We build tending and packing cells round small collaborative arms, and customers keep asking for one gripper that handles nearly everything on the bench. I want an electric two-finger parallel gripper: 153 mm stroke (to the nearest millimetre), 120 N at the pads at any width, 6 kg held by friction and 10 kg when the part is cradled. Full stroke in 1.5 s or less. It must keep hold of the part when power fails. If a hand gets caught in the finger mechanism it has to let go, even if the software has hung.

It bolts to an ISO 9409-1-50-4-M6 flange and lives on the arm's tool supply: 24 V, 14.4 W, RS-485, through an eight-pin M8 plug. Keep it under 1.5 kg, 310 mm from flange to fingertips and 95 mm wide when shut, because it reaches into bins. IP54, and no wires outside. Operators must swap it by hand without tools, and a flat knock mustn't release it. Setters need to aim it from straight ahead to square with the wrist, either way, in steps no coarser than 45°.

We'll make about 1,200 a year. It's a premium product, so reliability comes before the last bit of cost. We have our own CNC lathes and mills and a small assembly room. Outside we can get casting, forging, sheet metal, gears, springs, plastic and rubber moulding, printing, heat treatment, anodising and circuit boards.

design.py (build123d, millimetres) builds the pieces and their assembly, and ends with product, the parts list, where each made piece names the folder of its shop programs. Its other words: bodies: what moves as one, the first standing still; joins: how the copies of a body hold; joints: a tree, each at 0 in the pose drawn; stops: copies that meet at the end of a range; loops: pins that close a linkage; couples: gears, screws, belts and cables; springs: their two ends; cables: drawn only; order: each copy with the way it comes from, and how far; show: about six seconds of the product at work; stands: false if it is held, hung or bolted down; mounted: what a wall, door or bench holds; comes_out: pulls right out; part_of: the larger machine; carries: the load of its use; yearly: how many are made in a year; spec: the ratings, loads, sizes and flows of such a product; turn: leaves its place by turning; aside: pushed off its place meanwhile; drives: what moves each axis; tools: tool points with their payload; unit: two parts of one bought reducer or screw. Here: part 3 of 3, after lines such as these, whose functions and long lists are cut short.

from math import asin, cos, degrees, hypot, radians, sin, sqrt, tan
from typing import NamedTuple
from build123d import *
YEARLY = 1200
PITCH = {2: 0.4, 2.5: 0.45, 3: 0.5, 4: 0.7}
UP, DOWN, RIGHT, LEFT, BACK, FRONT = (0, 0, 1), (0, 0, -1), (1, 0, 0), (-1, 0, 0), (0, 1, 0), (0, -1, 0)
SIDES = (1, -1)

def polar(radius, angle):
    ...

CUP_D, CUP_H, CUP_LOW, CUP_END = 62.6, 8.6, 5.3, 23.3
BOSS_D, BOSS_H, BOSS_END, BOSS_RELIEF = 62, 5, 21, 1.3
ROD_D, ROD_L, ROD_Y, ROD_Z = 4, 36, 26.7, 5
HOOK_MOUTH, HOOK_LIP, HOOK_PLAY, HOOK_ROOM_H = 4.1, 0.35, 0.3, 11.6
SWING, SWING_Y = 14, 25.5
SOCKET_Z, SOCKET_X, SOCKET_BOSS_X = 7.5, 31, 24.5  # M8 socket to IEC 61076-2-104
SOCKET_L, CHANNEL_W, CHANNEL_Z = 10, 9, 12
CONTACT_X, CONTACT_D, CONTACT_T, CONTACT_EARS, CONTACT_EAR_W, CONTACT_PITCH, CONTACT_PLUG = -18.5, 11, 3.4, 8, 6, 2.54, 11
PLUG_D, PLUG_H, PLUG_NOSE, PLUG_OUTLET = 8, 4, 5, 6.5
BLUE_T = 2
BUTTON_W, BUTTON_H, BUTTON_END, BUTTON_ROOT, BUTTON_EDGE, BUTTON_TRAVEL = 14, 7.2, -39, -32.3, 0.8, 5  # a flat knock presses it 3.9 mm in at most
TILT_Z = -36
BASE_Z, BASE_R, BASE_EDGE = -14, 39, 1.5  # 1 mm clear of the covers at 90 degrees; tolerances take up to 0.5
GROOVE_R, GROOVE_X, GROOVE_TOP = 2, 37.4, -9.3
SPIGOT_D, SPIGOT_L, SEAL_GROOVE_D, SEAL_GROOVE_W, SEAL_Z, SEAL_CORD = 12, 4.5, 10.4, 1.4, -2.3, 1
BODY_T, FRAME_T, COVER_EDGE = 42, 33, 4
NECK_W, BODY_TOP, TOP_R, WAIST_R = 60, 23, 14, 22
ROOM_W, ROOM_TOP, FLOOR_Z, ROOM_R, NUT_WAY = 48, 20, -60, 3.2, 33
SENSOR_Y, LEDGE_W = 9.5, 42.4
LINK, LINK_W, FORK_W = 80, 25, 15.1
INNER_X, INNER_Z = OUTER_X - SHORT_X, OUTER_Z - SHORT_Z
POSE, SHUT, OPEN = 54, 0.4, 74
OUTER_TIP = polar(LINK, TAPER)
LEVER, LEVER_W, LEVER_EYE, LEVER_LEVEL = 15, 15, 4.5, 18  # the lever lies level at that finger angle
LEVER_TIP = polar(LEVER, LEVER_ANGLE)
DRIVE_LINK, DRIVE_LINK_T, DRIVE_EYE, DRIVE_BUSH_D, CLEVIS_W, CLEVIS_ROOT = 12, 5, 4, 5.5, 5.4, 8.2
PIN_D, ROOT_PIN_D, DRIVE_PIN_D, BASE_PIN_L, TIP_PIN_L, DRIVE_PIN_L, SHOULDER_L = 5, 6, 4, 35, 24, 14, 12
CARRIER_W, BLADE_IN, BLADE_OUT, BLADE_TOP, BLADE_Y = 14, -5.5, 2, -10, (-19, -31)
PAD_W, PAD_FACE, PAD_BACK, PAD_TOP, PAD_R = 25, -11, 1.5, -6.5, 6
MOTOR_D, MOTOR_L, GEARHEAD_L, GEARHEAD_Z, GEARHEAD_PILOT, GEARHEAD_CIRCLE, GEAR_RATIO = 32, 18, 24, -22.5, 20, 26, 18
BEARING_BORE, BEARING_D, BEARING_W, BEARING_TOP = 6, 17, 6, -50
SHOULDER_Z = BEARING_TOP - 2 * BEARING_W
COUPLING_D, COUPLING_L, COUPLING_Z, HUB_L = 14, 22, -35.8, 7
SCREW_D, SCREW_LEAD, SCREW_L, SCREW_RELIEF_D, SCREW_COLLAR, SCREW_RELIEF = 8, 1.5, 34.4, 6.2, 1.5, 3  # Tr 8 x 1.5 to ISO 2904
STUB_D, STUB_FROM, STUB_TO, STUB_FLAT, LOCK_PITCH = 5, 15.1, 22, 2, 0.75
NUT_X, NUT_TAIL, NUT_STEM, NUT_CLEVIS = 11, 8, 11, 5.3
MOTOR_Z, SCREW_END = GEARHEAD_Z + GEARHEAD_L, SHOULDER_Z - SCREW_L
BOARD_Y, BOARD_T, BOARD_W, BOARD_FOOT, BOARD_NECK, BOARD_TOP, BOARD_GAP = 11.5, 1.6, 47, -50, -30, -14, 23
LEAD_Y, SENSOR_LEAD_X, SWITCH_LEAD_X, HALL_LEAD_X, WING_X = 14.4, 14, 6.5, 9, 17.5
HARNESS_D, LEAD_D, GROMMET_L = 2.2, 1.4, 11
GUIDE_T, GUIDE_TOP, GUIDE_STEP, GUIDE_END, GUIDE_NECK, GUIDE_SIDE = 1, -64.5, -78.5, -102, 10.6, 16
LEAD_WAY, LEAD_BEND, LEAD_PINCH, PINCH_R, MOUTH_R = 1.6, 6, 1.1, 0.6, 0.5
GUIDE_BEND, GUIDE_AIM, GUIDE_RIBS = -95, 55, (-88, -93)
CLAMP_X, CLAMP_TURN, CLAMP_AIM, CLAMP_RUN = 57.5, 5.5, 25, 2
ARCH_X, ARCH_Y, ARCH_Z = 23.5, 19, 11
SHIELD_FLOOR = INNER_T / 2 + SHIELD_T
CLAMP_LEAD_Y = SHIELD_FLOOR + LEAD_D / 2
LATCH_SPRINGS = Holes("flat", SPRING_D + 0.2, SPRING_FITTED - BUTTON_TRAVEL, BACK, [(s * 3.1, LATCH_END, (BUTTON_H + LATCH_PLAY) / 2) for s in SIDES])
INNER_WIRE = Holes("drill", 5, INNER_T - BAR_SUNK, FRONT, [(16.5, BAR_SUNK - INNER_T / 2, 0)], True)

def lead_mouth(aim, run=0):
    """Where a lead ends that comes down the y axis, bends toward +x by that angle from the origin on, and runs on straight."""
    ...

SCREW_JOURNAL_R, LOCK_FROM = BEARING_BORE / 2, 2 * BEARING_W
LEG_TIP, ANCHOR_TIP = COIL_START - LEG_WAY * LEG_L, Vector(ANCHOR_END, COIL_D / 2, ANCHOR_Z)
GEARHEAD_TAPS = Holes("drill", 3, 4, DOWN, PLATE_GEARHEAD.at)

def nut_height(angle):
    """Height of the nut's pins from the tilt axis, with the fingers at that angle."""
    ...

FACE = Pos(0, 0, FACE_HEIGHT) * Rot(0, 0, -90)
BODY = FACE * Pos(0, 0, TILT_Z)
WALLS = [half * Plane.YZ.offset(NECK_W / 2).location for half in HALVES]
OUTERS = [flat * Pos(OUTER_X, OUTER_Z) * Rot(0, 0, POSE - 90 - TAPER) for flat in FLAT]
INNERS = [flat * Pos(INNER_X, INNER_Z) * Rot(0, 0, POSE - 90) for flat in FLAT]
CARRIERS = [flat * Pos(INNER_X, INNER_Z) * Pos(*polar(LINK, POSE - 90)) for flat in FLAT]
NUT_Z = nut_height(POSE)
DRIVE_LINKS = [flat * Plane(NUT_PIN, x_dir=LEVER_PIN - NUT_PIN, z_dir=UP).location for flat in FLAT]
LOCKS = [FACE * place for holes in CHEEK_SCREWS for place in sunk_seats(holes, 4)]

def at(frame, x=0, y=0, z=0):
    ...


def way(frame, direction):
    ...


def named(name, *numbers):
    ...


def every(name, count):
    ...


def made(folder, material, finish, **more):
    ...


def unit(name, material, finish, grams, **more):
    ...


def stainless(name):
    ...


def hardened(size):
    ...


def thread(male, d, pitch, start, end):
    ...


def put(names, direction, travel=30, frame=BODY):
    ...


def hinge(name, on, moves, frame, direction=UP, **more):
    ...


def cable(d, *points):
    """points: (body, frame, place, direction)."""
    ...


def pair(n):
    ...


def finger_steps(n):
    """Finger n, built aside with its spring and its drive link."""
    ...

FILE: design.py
def switch_lead(n):
    """The two-core lead from safety switch n to its socket. It lies still up to the clamp and from the guide on; only the arch between them flexes."""
    inner, s, link, y = INNERS[n - 1], SIDES[n - 1], f"inner link {n}", SENSOR_Y + GUIDE_T + 1.2
    (rise, back), (out, down) = lead_mouth(CLAMP_AIM, CLAMP_RUN), lead_mouth(GUIDE_AIM)
    start, mouth, side, level = INNER_WIRE.at[0], (CLAMP_X + back, CLAMP_LEAD_Y + rise), s * CLAMP_TURN, SHIELD_FLOOR + 3
    aim = polar(1, 90 + s * GUIDE_AIM)
    return cable(LEAD_D, (link, inner, start, BACK), (link, inner, (start[0], level - LEAD_BEND, 0), BACK),
                 (link, inner, (start[0] + LEAD_BEND, level, 2 * s), (LEAD_BEND, 0, 2 * s)), (link, inner, (mouth[0] - 4, level, side), RIGHT),
                 (link, inner, (*mouth, side), (*polar(1, -CLAMP_AIM), 0)), (link, inner, (CLAMP_X, CLAMP_LEAD_Y, side), RIGHT),
                 (link, inner, (CLAMP_X + CLAMP_TURN, CLAMP_LEAD_Y, 0), (0, 0, -s)), (link, inner, (CLAMP_X, CLAMP_LEAD_Y, -side), LEFT),
                 (link, inner, (*mouth, -side), (*polar(1, 180 - CLAMP_AIM), 0)),
                 # The arch's crown is free, and sinks into the shield as the outer link does
                 (f"outer link {n}", inner, (ARCH_X, ARCH_Y, -s * ARCH_Z), (-1, -0.05, -s * 0.1)),
                 ("body", BODY, (s * (SWITCH_LEAD_X + out), y, GUIDE_BEND + down), (aim[0], 0, aim[1])), ("body", BODY, (s * SWITCH_LEAD_X, y, GUIDE_BEND), UP),
                 ("body", BODY, (s * SWITCH_LEAD_X, y, GUIDE_STEP + 3), UP), ("body", BODY, (s * SWITCH_LEAD_X, LEAD_Y, FLOOR_Z - 2), UP),
                 ("body", BODY, (s * SWITCH_LEAD_X, LEAD_Y, BOARD_FOOT - 1.5), UP))


ALU, HARD_ALU, SILVER, BLACK = "aluminium 6061-T6", "aluminium 7075-T6", "anodised aluminium", "black plastic"
GEARMOTOR = "flat brushless DC motor 32 mm, 24 V, 10800 rpm, 21 mN m/A, 0.43 ohm, with Hall sensors and planetary gearbox 18:1, 2 N m"
COUPLING = "elastomer jaw coupling 14 x 22, bores 5 and 6, 98 Shore A, 2 N m"
BEARING = "sealed angular-contact ball bearing 706 AC-2RZ, 6 x 17 x 6, matched back to back"
FINGERS = (1, 2)
BORE_SEALS = ["Core plug-1", "Harness grommet-1"]
NUT_OPEN, NUT_SHUT = round(nut_height(OPEN) - NUT_Z, 2), round(nut_height(SHUT) - NUT_Z, 2)
# Just past 90 degrees a cover meets the edge of the bracket's underside
BASE_REACH = hypot(BASE_R - BASE_EDGE, BASE_Z - TILT_Z)
TILT_END = 90 + degrees(asin((BASE_Z - TILT_Z) / BASE_REACH) - asin(BODY_T / 2 / BASE_REACH))
LOCKED, UNLOCKED = ({f"cheek screw {n}": turns * 360 for n in range(1, 5)} for turns in (0, 15))
HUB_THREAD = [thread(False, 3, PITCH[3], (0, COUPLING_D / 2, HUB_L / 2), (0, 2, HUB_L / 2))]

product = {
    "name": "Electric two-finger parallel gripper",
    "yearly": YEARLY,
    "pieces": {
        "Arm changer": made("arm_changer", HARD_ALU, SILVER),
        "Catch": made("catch", "stainless steel 420", "stainless steel"),
        "Tool changer": made("tool_changer", HARD_ALU, "#3d8fd1 anodised aluminium"),
        "Latch": made("latch", "stainless steel 420", "stainless steel"),
        "Latch spring": made("latch_spring", "stainless steel 304", "stainless steel"),
        "Latch plate": made("latch_plate", "stainless steel 304", "stainless steel"),
        "Bracket": made("bracket", ALU, SILVER),
        "Trunnion": made("trunnion", HARD_ALU, SILVER),
        "Harness grommet": made("harness_grommet", "rubber EPDM", "black rubber"),
        "Frame": made("frame", ALU, SILVER),
        "Front cover": made("front_cover", ALU, SILVER),
        "Back cover": made("back_cover", ALU, SILVER),
        "Gasket": made("gasket", "rubber NBR", "black rubber"),
        "Drive block": made("drive_block", ALU, "aluminium"),
        "Lead seal": made("lead_seal", "rubber NBR", "black rubber"),
        "Lead guide": made("lead_guide", "PA12", BLACK),
        "Motor plate": made("motor_plate", ALU, "aluminium"),
        "Bearing plate": made("bearing_plate", "stainless steel 420", "stainless steel"),
        "Lead screw": made("lead_screw", "stainless steel 17-4PH", "stainless steel", threads=[
            thread(True, SCREW_D, SCREW_LEAD, (0, 0, -SCREW_COLLAR - SCREW_RELIEF), (0, 0, -SCREW_L)),
            thread(True, BEARING_BORE, LOCK_PITCH, (0, 0, LOCK_FROM), (0, 0, STUB_FROM))]),
        "Drive nut": made("drive_nut", "phosphor bronze", "bronze", threads=[thread(False, SCREW_D, SCREW_LEAD, (0, 0, DRIVE_EYE), (0, 0, -NUT_TAIL))]),
        "Stop washer": made("stop_washer", "stainless steel 304", "stainless steel"),
        "Drive link": made("drive_link", "stainless steel 420", "stainless steel"),
        "Outer link": made("outer_link", HARD_ALU, SILVER),
        "Inner link": made("inner_link", HARD_ALU, SILVER),
        "Finger spring": made("finger_spring", "spring steel", "blackened steel"),
        "Spring arbor": made("spring_arbor", "acetal (POM)", BLACK),
        "Carrier": made("carrier", HARD_ALU, SILVER),
        "Pad": made("pad", "rubber EPDM", "black rubber"),
        "Pad insert": made("pad_insert", "stainless steel 304", "stainless steel"),
        "Shield": made("shield", "PC-ABS", BLACK),
        "Root guard": made("root_guard", "PC-ABS", BLACK),
        "Back strip": made("back_strip", "PC", "dark grey plastic"),
        "Switch bar": made("switch_bar", "rubber NBR", "black rubber"),
        "Controller": made("controller", "FR4", "green plastic"),
        "Lead clamp": made("lead_clamp", "PA12", BLACK),
        "Motor stator": unit(GEARMOTOR, "steel", "blackened steel", 48),
        "Motor rotor": unit(GEARMOTOR, "steel", "steel", 23),
        "Gearhead case": unit(GEARMOTOR, "steel", "steel", 65, threads=[thread(False, 3, PITCH[3], p, (*p[:2], GEARHEAD_TAPS.depth)) for p in GEARHEAD_TAPS.at]),
        "Gearhead output": unit(GEARMOTOR, "steel", "steel", 40),
        "Lower coupling hub": unit(COUPLING, "aluminium", "aluminium", 3, threads=HUB_THREAD),
        "Upper coupling hub": unit(COUPLING, "aluminium", "aluminium", 3, threads=HUB_THREAD),
        "Coupling spider": unit(COUPLING, "TPU", "red plastic", 0.6),
        "Bearing outer ring": unit(BEARING, "bearing steel 100Cr6", "steel", 4),
        "Bearing inner ring": unit(BEARING, "bearing steel 100Cr6", "steel", 2),
        "Buffer": {"bought": "ORING 6x2", "material": "rubber NBR"},
        "Core plug": unit("core plug DIN 443, 8 mm", "stainless steel 304", "stainless steel", 0.4),
        "Sealing washer": unit("nylon sealing washer DIN 433, 3.2 x 6 x 0.5", "PA6", BLACK, 0.01),
        "Lead grommet": unit("silicone sleeve 4 x 5, cut 5 long as a grommet", "silicone", "black rubber", 0.05),
        "Root bush": unit("flanged polymer bush GFM-0607-10, 6 x 7 x 10, flange 11 x 0.5", "PA6-GF30", "grey plastic", 0.2),
        "Inner bush": unit("flanged polymer bush GFM-0506-06, 5 x 6 x 6, flange 10 x 0.5", "PA6-GF30", "grey plastic", 0.1),
        "Bush": unit("flanged polymer bush JFM-0506-05, 5 x 6 x 5, flange 10 x 0.5", "acetal (POM)", "#d9bf7c plastic", 0.1),
        "Drive bush": unit("steel-backed PTFE bush ISO 3547, 4 x 5.5 x 5", "steel", "bronze", 0.4),
        "O-ring": {"bought": "ORING 10x1", "material": "rubber NBR"},
        "Contact seal": {"bought": "ORING 6x1.5", "material": "silicone"},
        "M8 socket": unit("M8 press-in socket, 8-pin female, 30 V 1.5 A a pin, IP67, with potted lead and keyed plug", "PA6", BLACK, 3),
        "Spring contacts": unit("sealed spring-pin connector, 4-way, 30 V 3 A, with keyed socket", "PA6", BLACK, 1.3),
        "Contact block": unit("sealed gilded target connector for spring pins, 4-way, 30 V 3 A, with keyed socket", "PA6", BLACK, 1),
        "Harness plug": unit("overmoulded keyed angle plug, 4-way, 30 V 3 A, IP67", "PA6", BLACK, 0.6),
        "Ring magnet": unit("ring magnet 13 x 9 x 5, NdFeB N35, magnetised across", "steel", "nickel steel", 2.6),
        "Angle sensor": unit("coated magnetic angle sensor module, 14 bit, side-shaft, SSI, 3.3 V", "FR4", "green plastic", 0.6),
        "Safety switch": unit("self-adhesive ribbon switch 40 x 15, normally open, with 8k2 end resistor and high-flex two-core PUR cable, 24 V 0.1 A",
                              "PET", "grey plastic", 1.5),
        "Supply socket": unit("Molex Pico-EZmate socket and plug, 4-way, 50 V 2 A", "PA6", BLACK, 0.1),
        "Motor socket": unit("Molex Pico-Lock 2.0 socket and plug, 3-way, 250 V 5.5 A", "PA6", BLACK, 0.3),
        "Hall socket": unit("JST SH socket and plug, 5-way, 50 V 1 A", "PA6", "white plastic", 0.2),
        "Sensor socket": unit("JST SH socket and plug, 5-way, black, 50 V 1 A", "PA6", BLACK, 0.2),
        "Switch socket": unit("JST SH socket and plug, 2-way, 50 V 1 A", "PA6", "white plastic", 0.1),
        "Flange screw": stainless("ISO7380 M6x12"),
        "Flange dowel": stainless("ISO2338 6x8"),
        "Changer rod": hardened("4x36"),
        "Locating pin": hardened("4x8"),
        "Catch screw": stainless("ISO10642 M3x8"),
        "Contact screw": stainless("ISO10642 M2x6"),
        "Latch plate screw": stainless("ISO7380 M2.5x6"),
        "Bracket dowel": stainless("ISO2338 3x10"),
        "Bracket screw": stainless("ISO7380 M4x10"),
        "Cheek screw": stainless("ISO10642 M4x10"),
        "Keeper screw": stainless("ISO4026 M3x12"),
        "Trunnion screw": stainless("ISO10642 M3x10"),
        "Trunnion dowel": stainless("ISO2338 3x8"),
        "Cover screw": stainless("ISO7380 M3x35"),
        "Outer pivot pin": hardened("6x35"),
        "Inner pivot pin": hardened("5x35"),
        "Block screw": stainless("ISO4762 M4x20"),
        "Block dowel": stainless("ISO2338 4x10"),
        "Bearing plate screw": stainless("ISO7380 M3x8"),
        "Locknut": {"bought": "ISO4035 M6x0.75"},
        "Stop screw": {"bought": "ISO4762 M3x8"},
        "Hub set screw": {"bought": "ISO4026 M3x4"},
        "Motor plate screw": stainless("ISO4762 M3x8"),
        "Motor plate dowel": stainless("ISO2338 3x8"),
        "Gearhead screw": stainless("ISO7380 M3x6"),
        "Drive pin": hardened("4x14"),
        "Shoulder screw": unit("hardened low-head shoulder screw 4 x 12, M3", "stainless steel 420", "stainless steel", 1.7,
                               threads=[thread(True, 3, PITCH[3], (0, 0, -SHOULDER_L), (0, 0, -SHOULDER_L - 4))]),
        "Carrier pin": hardened("5x24"),
        "Carrier set screw": stainless("ISO4026 M2.5x3"),
        "Pad screw": stainless("ISO10642 M2.5x10"),
        "Shield screw": stainless("ISO7380 M2.5x8"),
        "Guard screw": stainless("ISO7380 M2.5x6"),
        "Sensor screw": stainless("ISO4762 M2x5"),
        "Guide screw": stainless("ISO4762 M2x5"),
        "Board screw": stainless("ISO4762 M2.5x6"),
    },
    "bodies": {
        "wrist": ["Arm changer-1"],
        "bracket": ["Tool changer-1", "Contact block-1", *named("Contact screw", 3, 4), "Harness plug-1", *every("Latch spring", 2), "Latch plate-1",
                    *every("Latch plate screw", 4), "Bracket dowel-1", "Bracket-1", *every("Bracket screw", 4), *every("Keeper screw", 2)],
        "latch": ["Latch-1"],
        **{name: [f"Cheek screw-{n}"] for n, name in enumerate(LOCKED, 1)},
        "body": ["Frame-1", "Front cover-1", "Back cover-1", *every("Gasket", 2), *every("Cover screw", 4), *every("Trunnion", 2), *every("O-ring", 2),
                 *BORE_SEALS, "Lead seal-1", "Lead guide-1", *every("Guide screw", 2), *every("Sealing washer", 4),
                 *every("Trunnion screw", 8), *every("Trunnion dowel", 4), *every("Outer pivot pin", 2), *every("Inner pivot pin", 2), *every("Spring arbor", 2),
                 "Drive block-1", *every("Block screw", 2), *every("Block dowel", 2), *every("Bearing outer ring", 2), "Bearing plate-1", *every("Bearing plate screw", 4),
                 "Motor plate-1", *every("Motor plate screw", 2), *every("Motor plate dowel", 2), *every("Gearhead screw", 4), "Gearhead case-1", "Motor stator-1",
                 "Angle sensor-1", *every("Sensor screw", 2), "Controller-1", *every("Board screw", 2),
                 "Supply socket-1", "Motor socket-1", "Hall socket-1", "Sensor socket-1", *every("Switch socket", 2)],
        "rotor": ["Motor rotor-1"],
        "spindle": ["Lead screw-1", *every("Bearing inner ring", 2), "Locknut-1", "Buffer-1", "Stop washer-1", "Stop screw-1",
                    "Lower coupling hub-1", "Coupling spider-1", "Upper coupling hub-1", *every("Hub set screw", 2), "Gearhead output-1"],
        "nut": ["Drive nut-1", *every("Shoulder screw", 2)],
        **{f"drive link {n}": [f"Drive link-{n}", *named("Drive bush", *pair(n))] for n in FINGERS},
        **{f"outer link {n}": [f"Outer link-{n}", f"Drive pin-{n}", *named("Root bush", *pair(n)), *named("Bush", *pair(2 * n)),
                               f"Root guard-{n}", f"Guard screw-{n}", f"Back strip-{n}", *["Ring magnet-1"] * (n == 1)] for n in FINGERS},
        **{f"inner link {n}": [f"Inner link-{n}", *named("Inner bush", *pair(n)), *named("Bush", *pair(2 * n - 1)), f"Finger spring-{n}",
                               f"Shield-{n}", f"Lead clamp-{n}", *named("Shield screw", *pair(n)), f"Switch bar-{n}", f"Safety switch-{n}", f"Lead grommet-{n}"] for n in FINGERS},
        **{f"fingertip {n}": [f"Carrier-{n}", *named("Carrier pin", *pair(n)), f"Carrier set screw-{n}", f"Pad-{n}", f"Pad insert-{n}",
                              *named("Pad screw", *pair(n))] for n in FINGERS},
    },
    "joins": [
        ["Flange dowel-1", "Arm changer-1", "press"],  # m6 in H7 is a push fit, and the arm's flange shuts the dowel in
        *[[c, "Arm changer-1", "press"] for c in ["Changer rod-1", "M8 socket-1", *every("Locating pin", 2)]],
        ["Contact seal-1", "Spring contacts-1", "press"], ["Bracket dowel-1", "Tool changer-1", "press"],
        *[[c, "Frame-1", "press"] for c in every("Trunnion dowel", 4) + every("Block dowel", 2)],
        *[[c, "Front cover-1", "press"] for c in every("Outer pivot pin", 2) + every("Inner pivot pin", 2)],
        *[[c, "Drive block-1", "press"] for c in ["Lead seal-1", *every("Motor plate dowel", 2)]],
        *[[c, f"Trunnion-{n}", "press"] for n, c in enumerate(BORE_SEALS, 1)],
        *[[c, f"Drive link-{n}", "press"] for n in FINGERS for c in named("Drive bush", *pair(n))],
        *[[c, f"Outer link-{n}", "press"] for n in FINGERS for c in [f"Drive pin-{n}", *named("Root bush", *pair(n)), *named("Bush", *pair(2 * n))]],
        *[[c, f"Inner link-{n}", "press"] for n in FINGERS for c in [f"Lead grommet-{n}", *named("Inner bush", *pair(n)), *named("Bush", *pair(2 * n - 1))]],
        *[[f"Carrier pin-{2 * n}", f"Carrier-{n}", "press"] for n in FINGERS],
        *[[f"Pad-{n}", f"Pad insert-{n}", "overmould"] for n in FINGERS],
        *[[f"Back strip-{n}", f"Outer link-{n}", "glue"] for n in FINGERS],
        *[[f"{c}-{n}", f"Inner link-{n}", "glue"] for n in FINGERS for c in ("Switch bar", "Safety switch")],
        ["Ring magnet-1", "Outer link-1", "glue"],
        # Thread locker, which the other screws of the body get too
        ["Locknut-1", "Lead screw-1", "glue"], ["Stop screw-1", "Lead screw-1", "glue"], *[[c, "Bracket-1", "glue"] for c in every("Keeper screw", 2)],
        ["Drive block-1", "Frame-1", "glue"],  # flange sealant, which only seals; screws and dowels hold the block
        *[[c, "Controller-1", "solder"] for c in ["Supply socket-1", "Motor socket-1", "Hall socket-1", "Sensor socket-1", *every("Switch socket", 2)]],
    ],
    "joints": [
        # Swung open, the tool half is lifted over the hook's lip and comes away
        hinge("unhook", "wrist", "bracket", FACE * Pos(0, ROD_Y, ROD_Z), RIGHT, range=[0, SWING], after={"release": BUTTON_TRAVEL}, holds_by=["Latch-1", "Catch-1"]),
        # Ramp, wedge and way get lithium EP2 grease
        {"name": "release", "type": "slide", "on": "bracket", "moves": "latch", "at": at(FACE, 0, BUTTON_ROOT, BOSS_H / 2), "axis": way(FACE, BACK), "range": [0, BUTTON_TRAVEL]},
        *[{"name": name, "type": "screw", "on": "body", "moves": name, "at": at(lock), "axis": way(lock, UP), "pitch": PITCH[4], "range": [0, UNLOCKED[name]],
           "comes_out": True} for name, lock in zip(LOCKED, LOCKS)],
        # Set by hand in steps of 30 degrees with the cheek screws out; the keepers hold the axles in their slots meanwhile. 10 kg ask 314 N of each screw
        hinge("tilt", "bracket", "body", BODY, RIGHT, range=[-TILT_END, TILT_END], after=UNLOCKED, holds_by=["Bracket-1", "Trunnion-1"]),
        {"name": "grip", "type": "slide", "on": "body", "moves": "nut", "at": at(BODY, 0, 0, NUT_Z), "axis": list(UP), "range": [NUT_OPEN, NUT_SHUT]},
        hinge("spindle", "body", "spindle", BODY * Pos(0, 0, SHOULDER_Z + BEARING_W)),
        hinge("rotor", "body", "rotor", BODY * Pos(0, 0, MOTOR_Z)),
        *[hinge(f"drive link {n}", "nut", f"drive link {n}", DRIVE_LINKS[n - 1]) for n in FINGERS],
        *[hinge(f"outer link {n}", "body", f"outer link {n}", OUTERS[n - 1]) for n in FINGERS],
        *[hinge(f"inner link {n}", "body", f"inner link {n}", INNERS[n - 1]) for n in FINGERS],
        *[hinge(f"fingertip {n}", f"outer link {n}", f"fingertip {n}", OUTERS[n - 1] * Pos(*OUTER_TIP)) for n in FINGERS],
    ],
    "stops": [
        {"joint": "release", "at": 0, "between": ["Latch-1", "Catch-1"]},
        {"joint": "release", "at": BUTTON_TRAVEL, "between": ["Latch-1", "Tool changer-1"]},
        {"joint": "tilt", "at": -TILT_END, "between": ["Front cover-1", "Bracket-1"]},
        {"joint": "tilt", "at": TILT_END, "between": ["Back cover-1", "Bracket-1"]},
        {"joint": "grip", "at": NUT_OPEN, "between": ["Drive nut-1", "Buffer-1"]},
        {"joint": "grip", "at": NUT_SHUT, "between": ["Pad-1", "Pad-2"]},
    ],
    "loops": [
        *[{"between": [f"drive link {n}", f"outer link {n}"], "at": at(OUTERS[n - 1], *LEVER_TIP), "axis": way(BODY, BACK)} for n in FINGERS],
        *[{"between": [f"inner link {n}", f"fingertip {n}"], "at": at(CARRIERS[n - 1]), "axis": way(BODY, BACK)} for n in FINGERS],
    ],
    "couples": [
        {"follows": "spindle", "drive": "grip", "ratio": -360 / SCREW_LEAD, "between": ["Lead screw-1", "Drive nut-1"]},
        {"follows": "rotor", "drive": "spindle", "ratio": GEAR_RATIO, "between": ["Motor rotor-1", "Gearhead output-1"], "unit": True},
    ],
    "springs": [
        *[{"copy": f"Latch spring-{n}", "from": ["latch", at(FACE, x, y - LATCH_SPRINGS.depth, z)], "to": ["bracket", at(FACE, x, y + BUTTON_TRAVEL, z)]}
          for n, (x, y, z) in enumerate(LATCH_SPRINGS.at, 1)],
        *[{"copy": f"Finger spring-{n}", "from": ["body", at(inner, *LEG_TIP)], "to": [f"inner link {n}", at(inner, *ANCHOR_TIP)]} for n, inner in zip(FINGERS, INNERS)],
    ],
    # 70 mN m (3.3 A) and 105 mN m (the bridge's limit of 5 A) through 18:1 at 80% and the thread at 29%, greased with lithium EP2 to a friction of 0.15 at most.
    # Less a tenth in the pivots and less the springs, the peak gives 149 N at the shut pads. The thread holds the grip without power;
    # a 2.5 mm key in the stop screw, reached between the finger roots, then winds the fingers open.
    "drives": [{"joint": "grip", "by": ["Motor stator-1", "Motor rotor-1"], "rated": 1220, "peak": 1830, "speed": 15, "brake": False}],
    "tools": [{"on": "Frame-1", "at": at(BODY, 0, 0, INNER_Z + polar(LINK, POSE - 90)[1] + sum(BLADE_Y) / 2), "payload_kg": 6}],
    # Rails: 24 V, 0.6 A from the arm through two pins a pole of the M8 socket; 3.3 V, 0.1 A from the controller's step-down converter.
    # The bridge steps the voltage down, and the processor slows the motor as the force rises: at rest, 5 A in 0.53 ohm of winding and bridge take 13.2 W.
    # As the winding warms, the processor cuts the current to hold the bridge at 14 W.
    # Supply and RS-485: M8 socket, changer lead, spring contacts, contact block, harness plug, harness through the second trunnion, supply socket.
    # Motor: three-phase bridge of 8 A, motor socket, motor lead; a chopper burns what braking gives back. Hall sensors: Hall lead, Hall socket, the bridge.
    # Angle sensor: sensor lead, sensor socket, the processor's serial port.
    # Safety switches: a lead, a socket and a window comparator each. Pressed, shorted, broken or unplugged, either one turns the bridge to opening,
    # whatever the processor asks.
    # The cell's emergency stop takes the 24 V away.
    "cables": [
        cable(HARNESS_D, ("wrist", FACE, (SOCKET_X - SOCKET_L, 0, SOCKET_Z), LEFT), ("wrist", FACE, (9, 0, CUP_H + 1.6), LEFT),
              ("wrist", FACE, (CONTACT_X + CONTACT_PLUG, 0, CUP_H + 1.6), LEFT)),
        cable(HARNESS_D, ("bracket", FACE, (CONTACT_X - PLUG_OUTLET, 0, -BLUE_T - PLUG_H / 2), LEFT), ("bracket", FACE, (-30, 0, -6), (-1, 0, -1)),
              ("bracket", FACE, (-36.2, 0, -12.2), (-1, 0, -1)), ("bracket", FACE, (-GROOVE_X - 0.8, 0, -17.2), DOWN),
              ("bracket", FACE, (-GROOVE_X - 0.8, 0, TILT_Z + 5.5), DOWN), ("body", BODY, (-31.3, 0, -0.8), RIGHT),
              ("body", BODY, (SPIGOT_L - NECK_W / 2, 0, 0), RIGHT), ("body", BODY, (-19, 7, -2), (0.2, 1, -0.2)), ("body", BODY, (-WING_X, LEAD_Y, BOARD_TOP + 1.5), DOWN)),
        cable(2.4, ("body", BODY, (WING_X, LEAD_Y, MOTOR_Z), DOWN), ("body", BODY, (WING_X, LEAD_Y, BOARD_TOP + 1.5), DOWN)),
        cable(LEAD_D, ("body", BODY, (-HALL_LEAD_X, LEAD_Y + 0.3, MOTOR_Z), DOWN), ("body", BODY, (-HALL_LEAD_X, LEAD_Y + 0.3, BOARD_NECK + 1.5), DOWN)),
        cable(LEAD_D, ("body", BODY, (SENSOR_LEAD_X, SENSOR_Y + 2.6, -72), UP), ("body", BODY, (SENSOR_LEAD_X, LEAD_Y, FLOOR_Z - 1), UP),
              ("body", BODY, (SENSOR_LEAD_X, LEAD_Y, BOARD_FOOT - 1.5), UP)),
        *[switch_lead(n) for n in FINGERS],
    ],
    "order": [
        # The front cover, face down with its four pivot pins, is the nest for frame and fingers
        {"put": ["Front cover-1"]}, put(every("Outer pivot pin", 2) + every("Inner pivot pin", 2), BACK, 15),
        {"group": "frame", "steps": [{"put": ["Frame-1"]}, put(every("Block dowel", 2), BACK, 40), put("Gasket-1", FRONT)]},
        put("@frame", BACK, 45),
        {"group": "gearmotor", "steps": [
            {"put": ["Gearhead case-1", "Gearhead output-1", "Motor stator-1", "Motor rotor-1"]}, put("Motor plate-1", DOWN), put(every("Gearhead screw", 4), DOWN)]},
        {"group": "drive", "steps": [
            {"put": ["Drive block-1"]}, put(every("Motor plate dowel", 2), UP),
            *[put([f"Bearing outer ring-{n}", f"Bearing inner ring-{n}"], UP, 45) for n in (1, 2)],
            put("Lead screw-1", DOWN), put("Locknut-1", UP), put("Bearing plate-1", UP), put(every("Bearing plate screw", 4), UP),
            put(["Lower coupling hub-1", "Coupling spider-1", "Upper coupling hub-1"], UP), put("@gearmotor", UP), put(every("Motor plate screw", 2), UP, 10),
            put(every("Hub set screw", 2), BACK), put("Drive nut-1", DOWN), put("Buffer-1", DOWN), put("Stop washer-1", DOWN), put("Stop screw-1", DOWN)]},
        put("@drive", BACK, 45), put(every("Block screw", 2), BACK, 40),
        # Each finger drops over its two pins while the nut is wound up; the nut then comes down over the drive links
        *finger_steps(1), *finger_steps(2),
        *[{**put(f"@finger {n}", BACK, 45), "aside": {"Drive nut-1": [0, 0, 2 * LEVER_EYE]}} for n in FINGERS], put(every("Shoulder screw", 2), BACK),
        put(["Angle sensor-1", "Lead guide-1", "Lead seal-1"], BACK), put(every("Sensor screw", 2) + every("Guide screw", 2), BACK),
        {"group": "controller", "steps": [
            {"put": ["Controller-1"]}, put(["Supply socket-1", "Motor socket-1", "Hall socket-1", "Sensor socket-1", *every("Switch socket", 2)], BACK, 10)]},
        put("@controller", BACK), put(every("Board screw", 2), BACK),
        *[step for n, wall in zip(FINGERS, WALLS) for step in (
            put(named("Trunnion dowel", *pair(n)), UP, 20, wall),
            {"group": f"trunnion {n}", "steps": [{"put": [f"Trunnion-{n}"]}, put(f"O-ring-{n}", DOWN, 10, wall), put(BORE_SEALS[n - 1], UP, 15, wall)]},
            put(f"@trunnion {n}", UP, 20, wall), put(named("Trunnion screw", *range(4 * n - 3, 4 * n + 1)), UP, 20, wall))],
        # In service the back cover comes off with the body tilted 90 degrees to the front; board, sensor, drive and fingers lie under it
        put("Gasket-2", BACK), put("Back cover-1", BACK), put(every("Sealing washer", 4), BACK), put(every("Cover screw", 4), BACK, 45),
        # The harness stands in its groove while the bracket slides on, and its plug is then laid in its seat
        put("Bracket-1", UP, 60), put(every("Keeper screw", 2), BACK), put(named("Cheek screw", 1, 2), RIGHT, 15), put(named("Cheek screw", 3, 4), LEFT, 15),
        put("Harness plug-1", UP, 10),
        {"group": "tool changer", "steps": [
            {"put": ["Tool changer-1"]}, put("Bracket dowel-1", UP), put("Contact block-1", UP), put(named("Contact screw", 3, 4), UP),
            {"group": "latch", "steps": [{"put": ["Latch-1"]}, put(every("Latch spring", 2), BACK, 20)]},
            put("@latch", UP), put("Latch plate-1", UP), put(every("Latch plate screw", 4), UP)]},
        put("@tool changer", UP), put(every("Bracket screw", 4), UP),
        {"group": "arm changer", "steps": [
            {"put": ["Arm changer-1"]}, put("Changer rod-1", RIGHT, 55), put("Flange dowel-1", UP), put(every("Locating pin", 2), DOWN), put("M8 socket-1", RIGHT),
            put("Spring contacts-1", DOWN), put(named("Contact screw", 1, 2), DOWN), put("Contact seal-1", DOWN),
            put("Catch-1", DOWN), put(every("Catch screw", 2), DOWN), put(every("Flange screw", 4), DOWN)]},
        # As the halves swing shut, the catch pushes the latch back against its springs
        {"put": ["@arm changer"], "turn": {"at": at(FACE, 0, ROD_Y, ROD_Z), "axis": way(FACE, LEFT), "angle": SWING},
         "path": [[0, 0, -HOOK_LIP], [4.2 * v for v in way(FACE, BACK)], [0, 0, 30]]},
    ],
    "show": [
        {"move": {"grip": NUT_OPEN}, "seconds": 0.6},
        {"move": {"grip": NUT_SHUT}, "seconds": 1.4},
        {"move": UNLOCKED, "seconds": 0.6},
        {"move": {"tilt": -60}, "seconds": 1},
        {"move": {"tilt": 0}, "seconds": 1},
        {"move": LOCKED, "seconds": 0.6},
        {"move": {"grip": 0}, "seconds": 1.1},
    ],
    "carries": [{"on": ["Carrier-1", "Carrier-2"], "newtons": 98}],
    "stands": False,
    "mounted": ["Arm changer-1", *every("Flange screw", 4)],
    "part_of": "collaborative robot arm",
    # 1250 g for the gripper and 60 g for the arm changer
    "spec": {"grams": 1310, "volts": 24, "watts": 14.4, "ip": 54, "mates": [["Arm changer-1", "PCD 50"]],
             "work": [{"drive": "grip", "by": "motor", "out": "outer link 1", "travel": OPEN - SHUT, "newtons": 120 * LINK, "rated": 1830}],
             "loads": [{"on": f"Pad-{n}", "newtons": 120, "way": way(carrier, RIGHT), "at": at(carrier, PAD_FACE, sum(BLADE_Y) / 2)} for n, carrier in zip(FINGERS, CARRIERS)]},
}
